**Kick-off: sprung vacuum cup holder**

Customers who unload injection moulding machines by robot need a small spring-loaded holder with a 20 mm suction cup. Several sit side by side on one tooling plate and must even out height differences, so each needs 5 mm of stroke. We plan 20,000 a year. It is a middle-priced product: cost matters, but a dropped moulding costs the customer more.

**Work**
- Payload 0.48 kg (4.7 N) on a level face and half that on an upright one, at 60 kPa below atmosphere with a safety factor of four. Supply goes down to 95 kPa below atmosphere.
- Static force on the moulding: at most 5 N, because parts are still soft.
- The holder, cup aside, takes an 80 N pull along its axis, and a 100 N tug on the tube in line with its connection.
- 0 to 60 °C, traces of mould oil, round-the-clock running. No maintenance except a new cup, changed by hand.
- Tubes and sprues must not hook into the moving parts.

**Fit**
- Plate 1.5 to 3 mm thick, with 8.4 mm holes at 25 mm pitch.
- Cup lip no more than 45 mm below the plate's underside. Nothing higher than 16 mm above its top face at any point of the stroke.
- No more than 25 mm sideways from the cup axis, tube connection included.
- Customer's tube: 6 mm outside, connected and released by hand. Its direction is chosen on site; at the closest pitch all tubes leave to the same side.
- Mass up to 25 g, since the robot carries many.

**Means**
We run lathes, mills, presses, a sheet-metal shop and assembly. Suppliers cover castings, forgings, plastic and rubber mouldings, wire goods, printed parts, heat treatment, plating and catalogue components.

**Design reasoning**

**What the cup and the tube ask for**

A 20 mm cup has 314 mm². At 60 kPa that gives 18.8 N, and a quarter of it is the 4.7 N payload. On an upright face, 2.35 N at the same factor needs a friction of 0.5 between rubber and moulding.

The 80 N pull loads everything that stops the slider from falling out. The 100 N tug bends the slider and proves the harder case. The 5 N limit on the moulding calls for a weak spring, so friction in the guide must stay low.

**Where the air goes in**

A port on top of the stem is the obvious layout, but there is no height for it. On a 1.5 mm plate the guide's tip stands 7.8 mm above the plate. With 5 mm of stroke and a 14 mm fitting, the total is 27 mm against 16.

A port in the fixed guide would keep the tube still, but air would then cross a sliding seal whose friction works against the weak spring.

I put the port in the side of the slider, below the plate. Air goes from the cup up a 4 mm hole and out sideways, and every joint on its way is static. The tube moves with the cup and needs a slack loop. With no key in the guide, the slider turns freely and the port follows the tube.

**Hiding the spring without hollowing the thread**

A spring round the outside of the guide is simplest, but open coils are what a sprue hooks into. It goes inside.

The 8.4 mm hole suggests an M8 guide, and M8 × 1 has a core of 6.77 mm. A spring round a straight 5 mm stem needs a pocket of about 6.3 mm, which leaves a 0.24 mm wall. So the stem is stepped: a 5 mm stem enters the guide by 2.6 mm with the slider out, and a 3 mm pin carries on to the top with the spring round it. The pocket shrinks to 5.1 mm and the wall grows to 0.84 mm.

That wall has 15.6 mm². At 4 N m and a nut factor of 0.18 the nut pulls 4,000 / (0.18 × 8) = 2,780 N, or 180 MPa. Coarse M8 would leave only 12.4 mm².

**Spring**

The wire is 0.35 mm stainless, 4.7 mm outside, with six active coils and 14.6 mm free length. The rate is 70,000 × 0.35⁴ / (8 × 4.35³ × 6) = 0.27 N/mm. It is 9 mm long with the slider out (1.5 N) and 4 mm at full stroke (2.8 N), where the wire sees about 810 MPa.

**Guiding a slider that is pulled sideways**

A 5 mm acetal bush sits in the nose and a 3 mm PTFE-lined steel bush near the tip. Their outer ends are 15.1 mm apart at every point of the stroke. Each has 0.03 mm of play and is greased once.

With the slider out, the lip is 31.1 mm below the nose. A side force F at the lip gives bush reactions of F × (2 × 31.1 + 15.1) / 15.1 = 5.1 F. At a friction of 0.1 the 1.5 N spring overcomes 2.9 N at the lip, and the rating is 2.35 N.

**Slider: aluminium body, steel pin**

The port axis is 11 mm below the nose, so the tug puts 1,100 N mm into the stem at the bush. The bored stem has a section modulus of 10.1 mm³ and sees 108 MPa. Where the pin leaves the stem, 910 N mm remain on 2.97 mm: 910 / 2.57 = 354 MPa. That calls for hardened and tempered steel, and 420 stainless suits.

The pin's 4.95 mm head carries a catalogue crescent ring. It can't pass the 3 mm bush, so the pin goes in from the top and screws into the body. An M2.5 thread engages 3.9 mm, a reamed pilot above it keeps the two in line, and the pin's end seats on the floor of the hole. Hole depth and pin length therefore help set the stroke.

The ring lands on the guide's tip and ends the way out. At 80 N it presses on the tip at 10 MPa and on the groove wall at 22 MPa. A collar on the body meets the nose and ends the way in.

Body and guide are 7075-T6 aluminium with electroless nickel. Together they have about 1.9 cm³, so brass would add some 11 g and break the mass limit.

**Port and cup**

The body is 12 mm hexagon, and its flats are 6.9 mm wide. That suits an M5 port, whose gasket seals within 5.9 mm. A G1/8 thread is wider than the flat. The push-in fitting is a catalogue unit with a round barrel, screwed in through its 2.5 mm hexagon socket. The socket is also the narrowest air passage, at 5.4 mm².

The cup is nitrile, for the mould oil. It pushes over a barbed spigot that holds and seals it, so no tool is needed to change it.

A smooth skirt lying flat would press on the moulding with only 0.07 MPa and could float on the oil. Eight ribs inside the skirt, each 3 mm long, 0.8 mm wide and 0.4 mm high, have 19 mm² between them. Once the vacuum flattens the skirt, 18.8 N presses them on with up to 1 MPa. They end 2 mm inside the lip, which stays smooth to seal.

**How the pieces are made at 20,000 a year**

- **Body and guide:** turned from hexagon bar, which supplies the spanner flats. Castings would still need every bore and thread cut, and the body must be airtight.
- **Pin:** cold headed and thread rolled, then grooved, hardened and ground. Turning it from 5 mm bar would waste most of the metal.
- **Cup:** compression moulded, parting at the lip's outer edge so that flash stays off the sealing face.
- **Spring:** coiled.
- **Bought:** bushes, ring, washer, thin nut and fitting.

**Assembly and service**

1. Snap the ring onto the pin, and press both bushes into the guide.
2. Pass the pin through from the tip and drop the spring over it from the nose.
3. Hold the pin's head in a collet and screw on the body at 0.2 N m, with thread locker.
4. Fit the port unit at 1 N m, then the cup.
5. On site, push the guide up through the plate and add washer and nut, with a torque wrench set to 4 N m. The 6.4 mm ring passes through the nut.

**Check against the brief**

| Target | Verdict |
|---|---|
| 20 mm cup, 5 mm stroke, 6 mm tube | Met |
| 4.7 N level, half upright, factor 4 | To be tested. The factor is 4 on the nominal 20 mm, but 3.6 if the lip seals only at its inner edge (19 mm), and then it must be reshaped to seal further out. Pull tests must cover the cup's grip on the barb, oily upright faces and loads centred beyond the lip, which peel the cup. A smooth cup is unlikely to reach a friction of 0.5 on oil, so it has ribs inside to press through the film, to be proved in the same tests, which must also show that the ribs don't mark a soft moulding |
| 5 N on the moulding | Met without the bellows and hood: 2.9 N with the slider's weight, about 4 N with a steady 6 N tube pull at a friction of 0.1, and 4.4 N at 0.14. With them it may reach 4.9 N, which is to be measured. A spring 4 % too strong would then break the limit, so their share must be cut by at least the spring's tolerance |
| 80 N pull | Met by calculation |
| 100 N tug | Met in stem and pin by calculation; the acetal bush, with 100 × 26.1 / 15.1 = 173 N at its edge, and the fitting's grip on the tube are to be tested |
| 45 mm below the plate | Met, 37.9 mm |
| 16 mm above the plate | Met, 14.1 mm on the thinnest plate at full stroke |
| 25 mm sideways | Met, 20.6 mm |
| Plate 1.5 to 3 mm, 25 mm pitch | Met with tubes to one side; a port turned toward its neighbour would hit it |
| 25 g | Met, 18 g estimated, and at most 22 g with the bellows and hood |
| 0 to 60 °C, supply to 95 kPa below atmosphere, running without maintenance | To be tested |
| Cup and tube by hand, any tube direction | Met, within the pitch limit above |
| Nothing to hook into | Partly missed: no coils are exposed, but a sprue can still catch on the side fitting or enter the 5 mm gap above the collar. A soft, vented bellows that lets the slider turn must close the gap, and a smooth hood, sloping down toward the tube so that a sprue slides off, must cover the fitting but leave its release sleeve in reach. Together they must add less than 0.5 N minus the spring's tolerance at full stroke, and no more than 4 g. Their shape is still to be worked out: the fitting's top lies only 1 mm below the collar's, so the hood must rise beside the bellows to get its slope |
| Middle price | Not costed; the sum, bellows and hood included, is due before release |

**Weak spots**

- The guide's thin wall yields at roughly 8 to 11 N m, which a hand spanner can reach. The mounting leaflet must therefore ask for a torque wrench and 4 N m. Whether your customers will use one I still have to ask; if not, the wall must grow.
- At a friction of 0.14 the slider returns against only 2.1 N at the lip, below the upright rating. The bushes must stay clean. Even at 0.1, an upright load centred more than about 9 mm beyond the lip keeps the slider from returning fully, and so does a steady tube pull above about 6 N. This stays open: a nose and stem 3 mm longer would raise the 2.1 N to 2.4 N, and I need to hear from you how far beyond the lip the loads lie.
- A slider that snaps out freely may land with up to 690 N, an estimate still to be tested. The pin's thread should hold about 2,700 N once; the fatigue of thread and ring under repeated blows must still be calculated.
- A chip lying between collar and nose shortens the stroke.
- The stepped stem costs a ground pin and a reamed hole that an outside spring would save.

The model that follows doesn't yet have the bellows and hood. They hold up release because you ruled hooking out, and so do the pull tests on the cup, because a moulding could drop.

design.py (build123d, millimetres) builds the pieces and their assembly, and ends with product, the parts list, where each made piece names the folder of its shop programs. Its other words: bodies: what moves as one, the first standing still; joins: how the copies of a body hold; joints: a tree, each at 0 in the pose drawn; flexible: thin and springy; stops: copies that meet at the end of a range; springs: their two ends; order: each copy with the way it comes from, and how far; show: about six seconds of the product at work; stands: false if it is held, hung or bolted down; mounted: what a wall, door or bench holds; part_of: the larger machine; carries: the load of its use; yearly: how many are made in a year; spec: the ratings, loads, sizes and flows of such a product; tools: tool points with their payload; tolerances: datums, sizes and fits that matter, by piece.

FILE: design.py
"""Sprung vacuum cup holder: 20 mm cup, 5 mm stroke, side push-in port for 6 mm tube."""

from math import radians, tan

from build123d import *


STROKE = 5
TUBE_D = 6
HOLDING_N = 4.7  # along the axis, at -60 kPa, with a safety factor of 4; half of it across the axis
LEAD_IN, LEAD_ANGLE = 0.3, 20
LEAD_STEP = LEAD_IN * tan(radians(LEAD_ANGLE))
EDGE_BREAK = 0.1
FACE_INSET = 0.1  # a hexagon's chamfer starts this far inside its flats
PAST_CORNERS = 1.2  # and ends at this multiple of its width

# Cup; its skirt also gives up to 3 mm under vacuum, which is not a joint here
CUP_D = 20
CUP_H = 15.3
NECK_D = 12
SKIRT_H = 3.7
LIP_H = 0.4
LIP_LAND = 0.5  # a finer lip doesn't fill in the mould
CUP_DEPTH = 3
CUP_THROAT_D = 7  # stretched over the barb
CUP_GRIP_D = 5.5  # stretched over the shank
THROAT_R = 1
CUP_RIBS, CUP_RIB_W, CUP_RIB_H = 8, 0.8, 0.4  # they press through the oil when the skirt lies flat
CUP_RIB_IN, CUP_RIB_OUT = 4.5, 7.5  # radii of their ends, clear of the throat's rounding and of the lip

# Bushes, pressed into H7 seats at the two ends of the guide and greased once
LOWER_BORE, LOWER_D, LOWER_L = 5, 6, 5  # self-lubricating acetal
UPPER_BORE, UPPER_D, UPPER_L = 3, 4.5, 3  # ISO 3547, steel lined with PTFE
UPPER_SEAM = 0.1  # the spring pocket breathes through it
RUN_PLAY = 0.03  # on the diameter, in both bushes

# Body: hexagon, cup spigot and lower stem in one piece
BODY_AF = 12
BODY_H = 9.3
BODY_CHAMFER = 30  # degrees
SHANK_D, SHANK_L = 6, 3.5
BARB_D, BARB_LAND = 7.5, 0.5
SPIGOT_TIP_D, SPIGOT_L = 5.6, 6
AIR_D = 4
PORT_UP = 4.8  # port axis above the hexagon's underside
PORT_D, PORT_PITCH = 5, 0.8  # M5 pneumatic port
PORT_TAP_L, PORT_DRILL_L = 7.2, 8.4
DRILL_POINT = 140  # degrees
STOP_D, STOP_H, STOP_CHAMFER = 8, 1.5, 0.25  # the collar that ends the stroke
STEM_NICKEL = 0.025  # a wearing coat, which brings the stem to its running size
STEM_D = LOWER_BORE - RUN_PLAY - 2 * STEM_NICKEL
STEM_IN = 2.6  # the extended stem reaches this far into the guide; its end seats the spring

# Stem pin, hardened and tempered like a screw: it runs in the upper bush, carries the ring, and is screwed into the stem down to the hole's floor
PIN_D = UPPER_BORE - RUN_PLAY
PIN_HOLE_L = 10
PILOT_L = 4.7  # the hole's reamed mouth
PIN_FIT, PILOT_FIT = "h5", "H6"  # a location fit, which keeps pin and stem in line
PIN_THREAD_D, PIN_PITCH, PIN_THREAD_L = 2.5, 0.45, 4.1  # M2.5, rolled
PIN_TAP_DRILL, PIN_TAP_L = PIN_THREAD_D - PIN_PITCH, 9.3
PIN_TIP_D, PIN_TIP_L = 1.8, 1.4  # dog point
PIN_NECK_D, PIN_NECK_L, PIN_CONE_L = 2.2, 0.5, 0.7  # the thread's run-out, and the lead-in of the shank
HEAD_D, HEAD_CHAMFER = 4.95, 0.2
STEM_END_H = 1.3  # above the guide's tip
GROOVE_D, GROOVE_W = 4.2, 0.5  # for a 5 mm crescent ring
LAND_D, LAND_L = 4.7, 0.3  # the groove's lower wall, which enters the guide's recess freely
HEAD_ROOT_R = 0.15

# Guide sleeve
MOUNT_D, MOUNT_PITCH = 8, 1  # M8 x 1 for an 8.4 hole in a tooling plate 1.5 to 3 thick
MOUNT_AF = 13
MOUNT_CHAMFER = 15  # degrees
NOSE_D, NOSE_L, NOSE_CHAMFER = 8, 4.3, 0.5
FLANGE_H = 2.5
PLATE_GAP = 2.9
TIP_H = 0.8
MOUNT_RUN_OUT = 2 * MOUNT_PITCH
POCKET_D = 5.1  # leaves 15.6 mm2 under the thread, 180 MPa with the nut at 4 N m
RIB_BORE, RIB_T = 3.3, 0.5  # the spring bears on it from below, the upper bush from above
RECESS_D, RECESS_H = 5.1, 1  # keeps the pin's head and its root off the longest bush, so that the ring lands on the tip

# Washer, JIS B 1256 M8, and thin nut, ISO 8675 M8 x 1
WASHER_D, WASHER_BORE, WASHER_T = 18, 8.4, 1.6
NUT_H = 4

# Heights on the guide, from its nose
GUIDE_L = NOSE_L + FLANGE_H + PLATE_GAP + WASHER_T + NUT_H + TIP_H
UPPER_UP = GUIDE_L - RECESS_H - UPPER_L
POCKET_L = UPPER_UP - RIB_T

# Spring, 0.27 N/mm: 1.5 N extended, 2.8 N at full stroke; round the pin inside the guide
SPRING_D, SPRING_WIRE, SPRING_COILS = 4.7, 0.35, 6
SPRING_FREE, SPRING_FITTED = 14.6, POCKET_L - STEM_IN

# Crescent retaining ring
RING_D, RING_T = 6.4, 0.4
RING_GAP = 120  # degrees

# Push-in fitting, from its seat toward the mouth. It is bought complete with its gasket; its claw and seal are left out
BARREL_D, BARREL_L, BARREL_CHAMFER = 10, 12, 0.25
STUD_L, STUD_CHAMFER = 4, 0.5
RELIEF_D = 4
KEY_AF = 2.5  # socket for an ISO 2936 key at 1 N m, also the air passage
TUBE_BORE = TUBE_D + 0.2
TUBE_STOP_Z = 1.5
MOUTH_D, MOUTH_L = 7.9, 5.5
GASKET_D, GASKET_T = 10, 0.5
GASKET_WEB_D, GASKET_LIP = 6.8, 0.08  # the nitrile lip is squeezed 24 %
RELEASE_D, RELEASE_T = 9.8, 1.2
RELEASE_TRAVEL = 0.9
RELEASE_L = 6.4
RELEASE_SHANK_D = MOUTH_D - 0.1
RELEASE_Z = BARREL_L + RELEASE_TRAVEL + RELEASE_T - RELEASE_L

# Heights on the body, from the hexagon's underside, and on the pin, from its tip
STOP_TOP = BODY_H + STOP_H
STEM_TOP = STOP_TOP + STROKE + STEM_IN
NECK_UP = PIN_TIP_L + PIN_THREAD_L
CONE_UP = NECK_UP + PIN_NECK_L
SHANK_UP = CONE_UP + PIN_CONE_L
RING_UP = PIN_HOLE_L + GUIDE_L - STEM_IN
GROOVE_UP = RING_UP + RING_T - GROOVE_W  # the ring bears on the groove's upper wall
HEAD_UP = GROOVE_UP - LAND_L
PIN_L = RING_UP + STEM_END_H

# Places in the product, with the stem extended
PORT_Z = CUP_H + PORT_UP
SEAT_Y = -(BODY_AF / 2 + GASKET_T)
GUIDE_Z = CUP_H + STOP_TOP + STROKE
SPRING_Z = CUP_H + STEM_TOP
PIN_Z = SPRING_Z - PIN_HOLE_L
WASHER_Z = GUIDE_Z + NOSE_L + FLANGE_H + PLATE_GAP

UP = (Align.CENTER, Align.CENTER, Align.MIN)
DOWN = (Align.CENTER, Align.CENTER, Align.MAX)


def rim(part, d, z):
    """The circular edges of diameter d at height z."""
    return [e for e in part.edges().filter_by(GeomType.CIRCLE) if abs(2 * e.radius - d) < 1e-4 and abs(e.arc_center.Z - z) < 1e-4]


def point_length(d):
    """Length of the cone that a drill leaves."""
    return d / 2 / tan(radians(DRILL_POINT / 2))


def lead_in(part, d, z):
    """Chamfers the rim of diameter d at height z with the slim cone that leads a fit in."""
    edges = rim(part, d, z)
    wall = next(f for f in part.faces().filter_by(GeomType.CYLINDER) if edges[0] in f.edges())
    chamfer(edges, LEAD_IN, LEAD_STEP, reference=wall)


def hexagon(af, height, angle):
    """A length of hexagon bar on z = 0, its corners on x, chamfered at both ends."""
    face_r, out_r = af / 2 - FACE_INSET, af * PAST_CORNERS / 2
    drop = (out_r - face_r) * tan(radians(angle))
    with BuildPart(mode=Mode.PRIVATE) as bar:
        with BuildSketch():
            RegularPolygon(af / 2, 6, major_radius=False)
        extrude(amount=height)
        with BuildSketch(Plane.XZ):
            Polygon((0, 0), (face_r, 0), (out_r, drop), (out_r, height - drop), (face_r, height), (0, height), align=None)
        revolve(axis=Axis.Z, mode=Mode.INTERSECT)
    return bar.part


def make_cup():
    lip_r = CUP_D / 2 - LIP_LAND
    slope = CUP_DEPTH / (lip_r - CUP_THROAT_D / 2)
    z_in, z_out = (lip_r - CUP_RIB_IN) * slope, (lip_r - CUP_RIB_OUT) * slope  # the skirt's inner face at a rib's ends
    with BuildPart(mode=Mode.PRIVATE) as rib:
        with BuildSketch(Plane.XZ):  # its upper half is rooted in the skirt
            Polygon((CUP_RIB_IN, z_in - CUP_RIB_H), (CUP_RIB_OUT, z_out - CUP_RIB_H), (CUP_RIB_OUT, z_out + CUP_RIB_H), (CUP_RIB_IN, z_in + CUP_RIB_H), align=None)
        extrude(amount=CUP_RIB_W / 2, both=True)
    with BuildPart() as cup:
        with BuildSketch(Plane.XZ):  # skirt and neck
            Polygon((0, 0), (CUP_D / 2, 0), (CUP_D / 2, LIP_H), (NECK_D / 2, SKIRT_H), (NECK_D / 2, CUP_H), (0, CUP_H), align=None)
        revolve(axis=Axis.Z)
        Cone(CUP_D / 2 - LIP_LAND, CUP_THROAT_D / 2, CUP_DEPTH, align=UP, mode=Mode.SUBTRACT)
        Cylinder(CUP_THROAT_D / 2, CUP_H - SHANK_L, align=UP, mode=Mode.SUBTRACT)
        Cylinder(CUP_GRIP_D / 2, CUP_H, align=UP, mode=Mode.SUBTRACT)
        fillet(rim(cup, CUP_THROAT_D, CUP_DEPTH), THROAT_R)
        chamfer(rim(cup, CUP_GRIP_D, CUP_H), LEAD_IN)
        with PolarLocations(0, CUP_RIBS):
            add(rib.part)
    return cup.part


def make_body():
    bar = hexagon(BODY_AF, BODY_H, BODY_CHAMFER)
    tap_drill = PORT_D - PORT_PITCH
    port = Plane.XZ.offset(BODY_AF / 2).shift_origin((0, -BODY_AF / 2, PORT_UP))
    with BuildPart() as body:
        add(bar)
        with BuildSketch(Plane.XZ):  # barbed spigot
            Polygon((0, 0), (0, -SPIGOT_L), (SPIGOT_TIP_D / 2, -SPIGOT_L), (BARB_D / 2, -SHANK_L - BARB_LAND), (BARB_D / 2, -SHANK_L), (SHANK_D / 2, -SHANK_L), (SHANK_D / 2, 0), align=None)
        revolve(axis=Axis.Z)
        Cylinder(STOP_D / 2, STOP_TOP, align=UP)
        Cylinder(STEM_D / 2, STEM_TOP, align=UP)
        with Locations((0, 0, STEM_TOP)):  # pilot and tapped hole for the pin
            for d, depth in ((PIN_D, PILOT_L), (PIN_THREAD_D, PIN_TAP_L), (PIN_TAP_DRILL, PIN_HOLE_L)):
                Cylinder(d / 2, depth, align=DOWN, mode=Mode.SUBTRACT)
        chamfer(rim(body, STOP_D, STOP_TOP), STOP_CHAMFER)
        lead_in(body, STEM_D, STEM_TOP)
        chamfer(rim(body, PIN_D, STEM_TOP), EDGE_BREAK)
        with Locations((0, 0, -SPIGOT_L)):  # air passage, up to the port
            Cylinder(AIR_D / 2, SPIGOT_L + PORT_UP, align=UP, mode=Mode.SUBTRACT)
        with Locations(port):  # tapped port
            Cylinder(PORT_D / 2, PORT_TAP_L, align=DOWN, mode=Mode.SUBTRACT)
            Cylinder(tap_drill / 2, PORT_DRILL_L, align=DOWN, mode=Mode.SUBTRACT)
            Cone(PORT_D / 2, PORT_D / 2 + EDGE_BREAK, EDGE_BREAK, align=DOWN, mode=Mode.SUBTRACT)
        with Locations(port.offset(-PORT_DRILL_L)):
            Cone(0, tap_drill / 2, point_length(tap_drill), align=DOWN, mode=Mode.SUBTRACT)
    return body.part


def make_stem_pin():
    with BuildPart() as pin:
        with BuildSketch(Plane.XZ):  # dog point, thread, shank and head
            Polygon((0, 0), (PIN_TIP_D / 2, 0), (PIN_TIP_D / 2, PIN_TIP_L - LEAD_IN), (PIN_THREAD_D / 2, PIN_TIP_L), (PIN_THREAD_D / 2, NECK_UP),
                    (PIN_NECK_D / 2, NECK_UP), (PIN_NECK_D / 2, CONE_UP), (PIN_D / 2, SHANK_UP), (PIN_D / 2, HEAD_UP), (LAND_D / 2, HEAD_UP), (LAND_D / 2, GROOVE_UP),
                    (HEAD_D / 2, GROOVE_UP), (HEAD_D / 2, PIN_L), (0, PIN_L), align=None)
        revolve(axis=Axis.Z)
        with BuildSketch(Plane.XY.offset(GROOVE_UP)):  # ring groove
            Circle(HEAD_D)
            Circle(GROOVE_D / 2, mode=Mode.SUBTRACT)
        extrude(amount=GROOVE_W, mode=Mode.SUBTRACT)
        chamfer(rim(pin, HEAD_D, PIN_L), HEAD_CHAMFER)
        fillet(rim(pin, PIN_D, HEAD_UP), HEAD_ROOT_R)
    return pin.part


def make_guide_sleeve():
    bar = hexagon(MOUNT_AF, FLANGE_H, MOUNT_CHAMFER)
    with BuildPart() as guide:
        Cylinder(NOSE_D / 2, NOSE_L, align=UP)
        with Locations((0, 0, NOSE_L)):
            add(bar)
            Cylinder(MOUNT_D / 2, GUIDE_L - NOSE_L, align=UP)
        chamfer(rim(guide, NOSE_D, 0), NOSE_CHAMFER)
        chamfer(rim(guide, MOUNT_D, GUIDE_L), TIP_H)
        for d, depth in ((RIB_BORE, GUIDE_L), (POCKET_D, POCKET_L), (LOWER_D, LOWER_L)):  # from the nose
            Cylinder(d / 2, depth, align=UP, mode=Mode.SUBTRACT)
        with Locations((0, 0, GUIDE_L)):  # from the tip
            Cylinder(UPPER_D / 2, RECESS_H + UPPER_L, align=DOWN, mode=Mode.SUBTRACT)
            Cylinder(RECESS_D / 2, RECESS_H, align=DOWN, mode=Mode.SUBTRACT)
        lead_in(guide, LOWER_D, 0)
        lead_in(guide, UPPER_D, GUIDE_L - RECESS_H)
    return guide.part


def plain_bush(bore, d, length):
    """A bush on z = 0, with a lead-in at both ends."""
    with BuildPart(mode=Mode.PRIVATE) as bush:
        Cylinder(d / 2, length, align=UP)
        Cylinder(bore / 2, length, align=UP, mode=Mode.SUBTRACT)
        for z in (0, length):
            lead_in(bush, d, z)
            chamfer(rim(bush, bore, z), EDGE_BREAK)
    return bush.part


def make_lower_bush():
    return plain_bush(LOWER_BORE, LOWER_D, LOWER_L)


def make_upper_bush():
    strip = plain_bush(UPPER_BORE, UPPER_D, UPPER_L)
    with BuildPart() as bush:
        add(strip)
        with Locations((0, UPPER_D / 2, 0)):  # the seam of the rolled strip
            Box(UPPER_SEAM, UPPER_D, UPPER_L, align=UP, mode=Mode.SUBTRACT)
    return bush.part


def make_spring():
    with BuildPart() as spring:
        with BuildSketch():
            Circle(SPRING_D / 2)
            Circle(SPRING_D / 2 - SPRING_WIRE, mode=Mode.SUBTRACT)
        extrude(amount=SPRING_FITTED)
    return spring.part


def make_retaining_ring():
    with BuildPart() as ring:
        with BuildSketch():
            Circle(RING_D / 2)
            Circle(GROOVE_D / 2, mode=Mode.SUBTRACT)
            spread = RING_D * tan(radians(RING_GAP / 2))
            Polygon((0, 0), (-RING_D, spread), (-RING_D, -spread), align=None, mode=Mode.SUBTRACT)
        extrude(amount=RING_T)
    return ring.part


def make_washer():
    with BuildPart() as washer:
        with BuildSketch():
            Circle(WASHER_D / 2)
            Circle(WASHER_BORE / 2, mode=Mode.SUBTRACT)
        extrude(amount=WASHER_T)
    return washer.part


def make_nut():
    bar = hexagon(MOUNT_AF, NUT_H, MOUNT_CHAMFER)
    with BuildPart() as nut:
        add(bar)
        Cylinder(MOUNT_D / 2, NUT_H, align=UP, mode=Mode.SUBTRACT)
        chamfer(rim(nut, MOUNT_D, 0) + rim(nut, MOUNT_D, NUT_H), EDGE_BREAK)
    return nut.part


def make_gasket_ring():
    with BuildPart() as ring:
        with BuildSketch():
            Circle(GASKET_D / 2)
            Circle(GASKET_WEB_D / 2, mode=Mode.SUBTRACT)
        extrude(amount=GASKET_T)
    return ring.part


def make_gasket_lip():
    r, web = PORT_D / 2, GASKET_WEB_D / 2
    step = (web - r) / 4
    with BuildPart() as lip:
        with BuildSketch(Plane.XZ):  # drawn free: it stands proud of the steel on both sides
            Polygon((RELIEF_D / 2, 2 * GASKET_LIP), (r, GASKET_LIP), (r + step, -GASKET_LIP), (r + 2 * step, -GASKET_LIP), (web, GASKET_LIP), (web, GASKET_T - GASKET_LIP),
                    (r + 2 * step, GASKET_T + GASKET_LIP), (r + step, GASKET_T + GASKET_LIP), (r, GASKET_T - GASKET_LIP),
                    (RELIEF_D / 2, GASKET_T - 2 * GASKET_LIP), align=None)
        revolve(axis=Axis.Z)
    return lip.part


def make_barrel():
    with BuildPart() as barrel:
        Cylinder(BARREL_D / 2, BARREL_L, align=UP)
        Cylinder(PORT_D / 2, STUD_L, align=DOWN)
        chamfer(rim(barrel, BARREL_D, 0) + rim(barrel, BARREL_D, BARREL_L), BARREL_CHAMFER)
        chamfer(rim(barrel, PORT_D, -STUD_L), STUD_CHAMFER)
        with BuildSketch():  # thread relief, which keeps the gasket captive
            Circle(PORT_D)
            Circle(RELIEF_D / 2, mode=Mode.SUBTRACT)
        extrude(amount=-GASKET_T, mode=Mode.SUBTRACT)
        with Locations((0, 0, BARREL_L)):  # room for the tube and for the release sleeve
            Cylinder(TUBE_BORE / 2, BARREL_L - TUBE_STOP_Z, align=DOWN, mode=Mode.SUBTRACT)
            Cylinder(MOUTH_D / 2, MOUTH_L, align=DOWN, mode=Mode.SUBTRACT)
        with BuildSketch(Plane.XY.offset(TUBE_STOP_Z)):  # key socket
            RegularPolygon(KEY_AF / 2, 6, major_radius=False)
        extrude(amount=-TUBE_STOP_Z - STUD_L, mode=Mode.SUBTRACT)
    return barrel.part


def make_release_sleeve():
    with BuildPart() as sleeve:
        Cylinder(RELEASE_SHANK_D / 2, RELEASE_L, align=UP)
        with Locations((0, 0, RELEASE_L)):
            Cylinder(RELEASE_D / 2, RELEASE_T, align=DOWN)
        Cylinder(TUBE_BORE / 2, RELEASE_L, align=UP, mode=Mode.SUBTRACT)
    return sleeve.part


def on_port(z):
    """A place on the port's axis, z from the barrel's seat toward the mouth."""
    return Location((0, SEAT_Y - z, PORT_Z), (90, 0, 0))


if __name__ == "__main__":
    assembly = Compound(children=[
        Location((0, 0, GUIDE_Z), (0, 0, 30)) * make_guide_sleeve(),  # Guide sleeve-1
        Location((0, 0, GUIDE_Z)) * make_lower_bush(),  # Lower bush-1
        Location((0, 0, GUIDE_Z + UPPER_UP)) * make_upper_bush(),  # Upper bush-1
        Location((0, 0, WASHER_Z)) * make_washer(),  # Washer-1
        Location((0, 0, WASHER_Z + WASHER_T)) * make_nut(),  # Nut-1
        Location((0, 0, SPRING_Z)) * make_spring(),  # Spring-1
        Location((0, 0, CUP_H)) * make_body(),  # Body-1
        Location((0, 0, PIN_Z)) * make_stem_pin(),  # Stem pin-1
        Location((0, 0, PIN_Z + RING_UP)) * make_retaining_ring(),  # Retaining ring-1
        Location((0, 0, 0)) * make_cup(),  # Cup-1
        on_port(-GASKET_T) * make_gasket_ring(),  # Gasket ring-1
        on_port(-GASKET_T) * make_gasket_lip(),  # Gasket lip-1
        on_port(0) * make_barrel(),  # Barrel-1
        on_port(RELEASE_Z) * make_release_sleeve(),  # Release sleeve-1
    ])

NICKEL = "#c0c0c0 nickel"  # electroless on the aluminium pieces
FITTING = "miniature push-in pneumatic fitting M5, 6 mm tube, straight, round body 10 with hexagon socket and gasket, vacuum to 10 bar"
ABOVE, BELOW, MOUTH, STUD = [0, 0, 1], [0, 0, -1], [0, -1, 0], [0, 1, 0]
PORT_FACE_Y = SEAT_Y - RELEASE_Z - RELEASE_L

# The holder is passive: no drive, cable or sensor. Vacuum comes through the robot's own 6 mm tube.
product = {
    "name": "Sprung vacuum cup holder, 20 mm cup, side port",
    "yearly": 20000,
    "pieces": {
        "Guide sleeve": {"folder": "guide_sleeve", "material": "aluminium 7075-T6", "finish": NICKEL,
                         "threads": [{"male": True, "d": MOUNT_D, "pitch": MOUNT_PITCH, "from": [0, 0, NOSE_L + FLANGE_H + MOUNT_RUN_OUT], "to": [0, 0, GUIDE_L]}]},
        "Lower bush": {"bought": f"plain bush {LOWER_BORE} x {LOWER_D} x {LOWER_L}, self-lubricating plastic", "material": "acetal (POM)", "finish": "light grey plastic", "grams": 0.06},
        "Upper bush": {"bought": f"wrapped composite bush {UPPER_BORE} x {UPPER_D} x {UPPER_L}", "material": "mild steel strip with sintered bronze and PTFE lining",
                       "finish": "tin-plated steel", "grams": 0.2},
        "Washer": {"bought": f"plain washer JIS B 1256 M{MOUNT_D}, {WASHER_BORE} x {WASHER_D} x {WASHER_T}, plated steel", "material": "steel", "finish": NICKEL, "grams": 2.5},
        "Nut": {"bought": f"ISO4035 M{MOUNT_D}x{MOUNT_PITCH}", "material": "steel", "finish": NICKEL},
        "Spring": {"folder": "spring", "material": "stainless steel 304", "finish": "stainless steel"},  # hard-drawn spring wire
        "Body": {"folder": "body", "material": "aluminium 7075-T6", "finish": NICKEL,
                 "threads": [{"male": False, "d": PORT_D, "pitch": PORT_PITCH, "from": [0, -BODY_AF / 2, PORT_UP], "to": [0, PORT_TAP_L - BODY_AF / 2, PORT_UP]},
                             {"male": False, "d": PIN_THREAD_D, "pitch": PIN_PITCH, "from": [0, 0, STEM_TOP - PILOT_L], "to": [0, 0, STEM_TOP - PIN_TAP_L]}]},
        "Stem pin": {"folder": "stem_pin", "material": "stainless steel 420", "finish": "stainless steel",
                     "threads": [{"male": True, "d": PIN_THREAD_D, "pitch": PIN_PITCH, "from": [0, 0, PIN_TIP_L], "to": [0, 0, NECK_UP]}]},
        "Retaining ring": {"bought": "crescent retaining ring (C-clip) for a 5 mm shaft, groove 4.2 x 0.5", "material": "stainless spring steel 301", "finish": "stainless steel", "grams": 0.04, "flexible": True},
        "Cup": {"folder": "cup", "material": "rubber NBR", "finish": "black rubber"},
        "Barrel": {"bought": FITTING, "material": "brass", "finish": NICKEL, "grams": 4,
                   "threads": [{"male": True, "d": PORT_D, "pitch": PORT_PITCH, "from": [0, 0, -GASKET_T], "to": [0, 0, -STUD_L]}]},
        "Release sleeve": {"bought": FITTING, "material": "acetal (POM)", "finish": "light grey plastic", "grams": 0.2},
        "Gasket ring": {"bought": FITTING, "material": "stainless steel 304", "finish": "stainless steel", "grams": 0.17},
        "Gasket lip": {"bought": FITTING, "material": "rubber NBR", "finish": "black rubber", "grams": 0.01},
    },
    "bodies": {
        "guide": ["Guide sleeve-1", "Lower bush-1", "Upper bush-1", "Washer-1", "Nut-1", "Spring-1"],
        "slider": ["Body-1", "Stem pin-1", "Retaining ring-1", "Cup-1", "Gasket ring-1", "Gasket lip-1", "Barrel-1"],
        "release sleeve": ["Release sleeve-1"],
    },
    # The port thread and the nut also get a drop of thread locker, and the pin's thread a dry coat of it
    "joins": [["Lower bush-1", "Guide sleeve-1", "press"], ["Upper bush-1", "Guide sleeve-1", "press"],
              ["Retaining ring-1", "Stem pin-1", "snap"], ["Cup-1", "Body-1", "snap"]],
    "tolerances": {
        "Body": {"features": [{"at": [PIN_D / 2, 0, STEM_TOP - PILOT_L / 2], "size": PILOT_FIT, "ra": 0.8}]},
        "Stem pin": {"features": [{"at": [PIN_D / 2, 0, PIN_HOLE_L], "size": PIN_FIT, "ra": 0.4}]},
    },
    "joints": [
        {"name": "stem", "type": "turn-slide", "on": "guide", "moves": "slider", "at": [0, 0, GUIDE_Z], "axis": ABOVE, "range": {"slide": [0, STROKE]}},  # it turns all round
        {"name": "release", "type": "slide", "on": "slider", "moves": "release sleeve", "at": [0, SEAT_Y - BARREL_L, PORT_Z], "axis": STUD, "range": [0, RELEASE_TRAVEL]},
    ],
    "stops": [
        {"joint": "stem.slide", "at": 0, "between": ["Retaining ring-1", "Guide sleeve-1"]},
        {"joint": "stem.slide", "at": STROKE, "between": ["Body-1", "Guide sleeve-1"]},
        {"joint": "release", "at": RELEASE_TRAVEL, "between": ["Release sleeve-1", "Barrel-1"]},  # the stop at 0 lies inside the fitting
    ],
    "springs": [{"copy": "Spring-1", "from": ["slider", [0, 0, SPRING_Z]], "to": ["guide", [0, 0, SPRING_Z + SPRING_FITTED]]}],
    "tools": [{"on": "Cup-1", "at": [0, 0, 0], "payload_kg": round(HOLDING_N / 9.81, 2)}],
    "order": [
        {"put": ["Body-1"]},
        {"group": "pin", "steps": [
            {"put": ["Stem pin-1"]},
            {"put": ["Retaining ring-1"], "from": [1, 0, 0], "travel": 10},
        ]},
        {"group": "guide", "steps": [  # built nose up, so that the spring lies in its pocket
            {"put": ["Guide sleeve-1"]},
            {"put": ["Upper bush-1"], "from": ABOVE, "travel": 8},
            {"put": ["Lower bush-1"], "from": BELOW, "travel": 8},
            {"put": ["@pin"], "from": ABOVE, "travel": 27},
            {"put": ["Spring-1"], "from": BELOW, "travel": 21},
        ]},
        {"put": ["@guide"], "from": ABOVE, "travel": 30},  # a collet holds the pin's head, and the body is screwed on by its hexagon at 0.2 N m
        {"put": ["Barrel-1", "Release sleeve-1", "Gasket ring-1", "Gasket lip-1"], "from": MOUTH, "travel": 12},
        {"put": ["Cup-1"], "from": BELOW, "travel": 12},
        {"put": ["Washer-1"], "from": ABOVE, "travel": 66},
        {"put": ["Nut-1"], "from": ABOVE, "travel": 72},
    ],
    "show": [
        {"move": {"stem.slide": STROKE}, "seconds": 1},  # the cup lands on the part
        {"move": {"stem.slide": 0}, "seconds": 1},  # the robot lifts it
        {"move": {"stem.turn": 60}, "seconds": 1},  # the port follows the tube
        {"move": {"stem.turn": 0, "stem.slide": STROKE}, "seconds": 1},  # the part is set down
        {"move": {"stem.slide": 0}, "seconds": 1},
        {"move": {"release": RELEASE_TRAVEL}, "seconds": 0.6},  # a finger frees the tube
        {"move": {"release": 0}, "seconds": 0.6},
    ],
    "carries": [{"on": ["Cup-1"], "newtons": HOLDING_N}, {"on": ["Cup-1"], "newtons": HOLDING_N / 2, "way": [1, 0, 0]}],
    "stands": False,
    "mounted": ["Guide sleeve-1", "Washer-1"],  # the nut, at 4 N m, clamps the robot's tooling plate between them; the plate is left out
    "part_of": "vacuum gripper of a take-out robot",
    "spec": {
        "size": [CUP_D / 2 - PORT_FACE_Y, CUP_D, PIN_Z + PIN_L],
        "grams": 18,
        "mates": [["Guide sleeve-1", f"M{MOUNT_D}x{MOUNT_PITCH}"]],
        "loads": [{"on": "Body-1", "newtons": 80, "way": BELOW},
                  {"on": "Barrel-1", "newtons": 100, "way": MOUTH, "at": [0, SEAT_Y - BARREL_L, PORT_Z]}],  # a tug on the tube
        "flows": [{"of": "air", "bar": 0.95, "in": [0, 0, 1], "out": [0, PORT_FACE_Y + 0.5, PORT_Z], "bore": 2}],  # 0.95 bar below the atmosphere, with the tube in the seal
    },
}
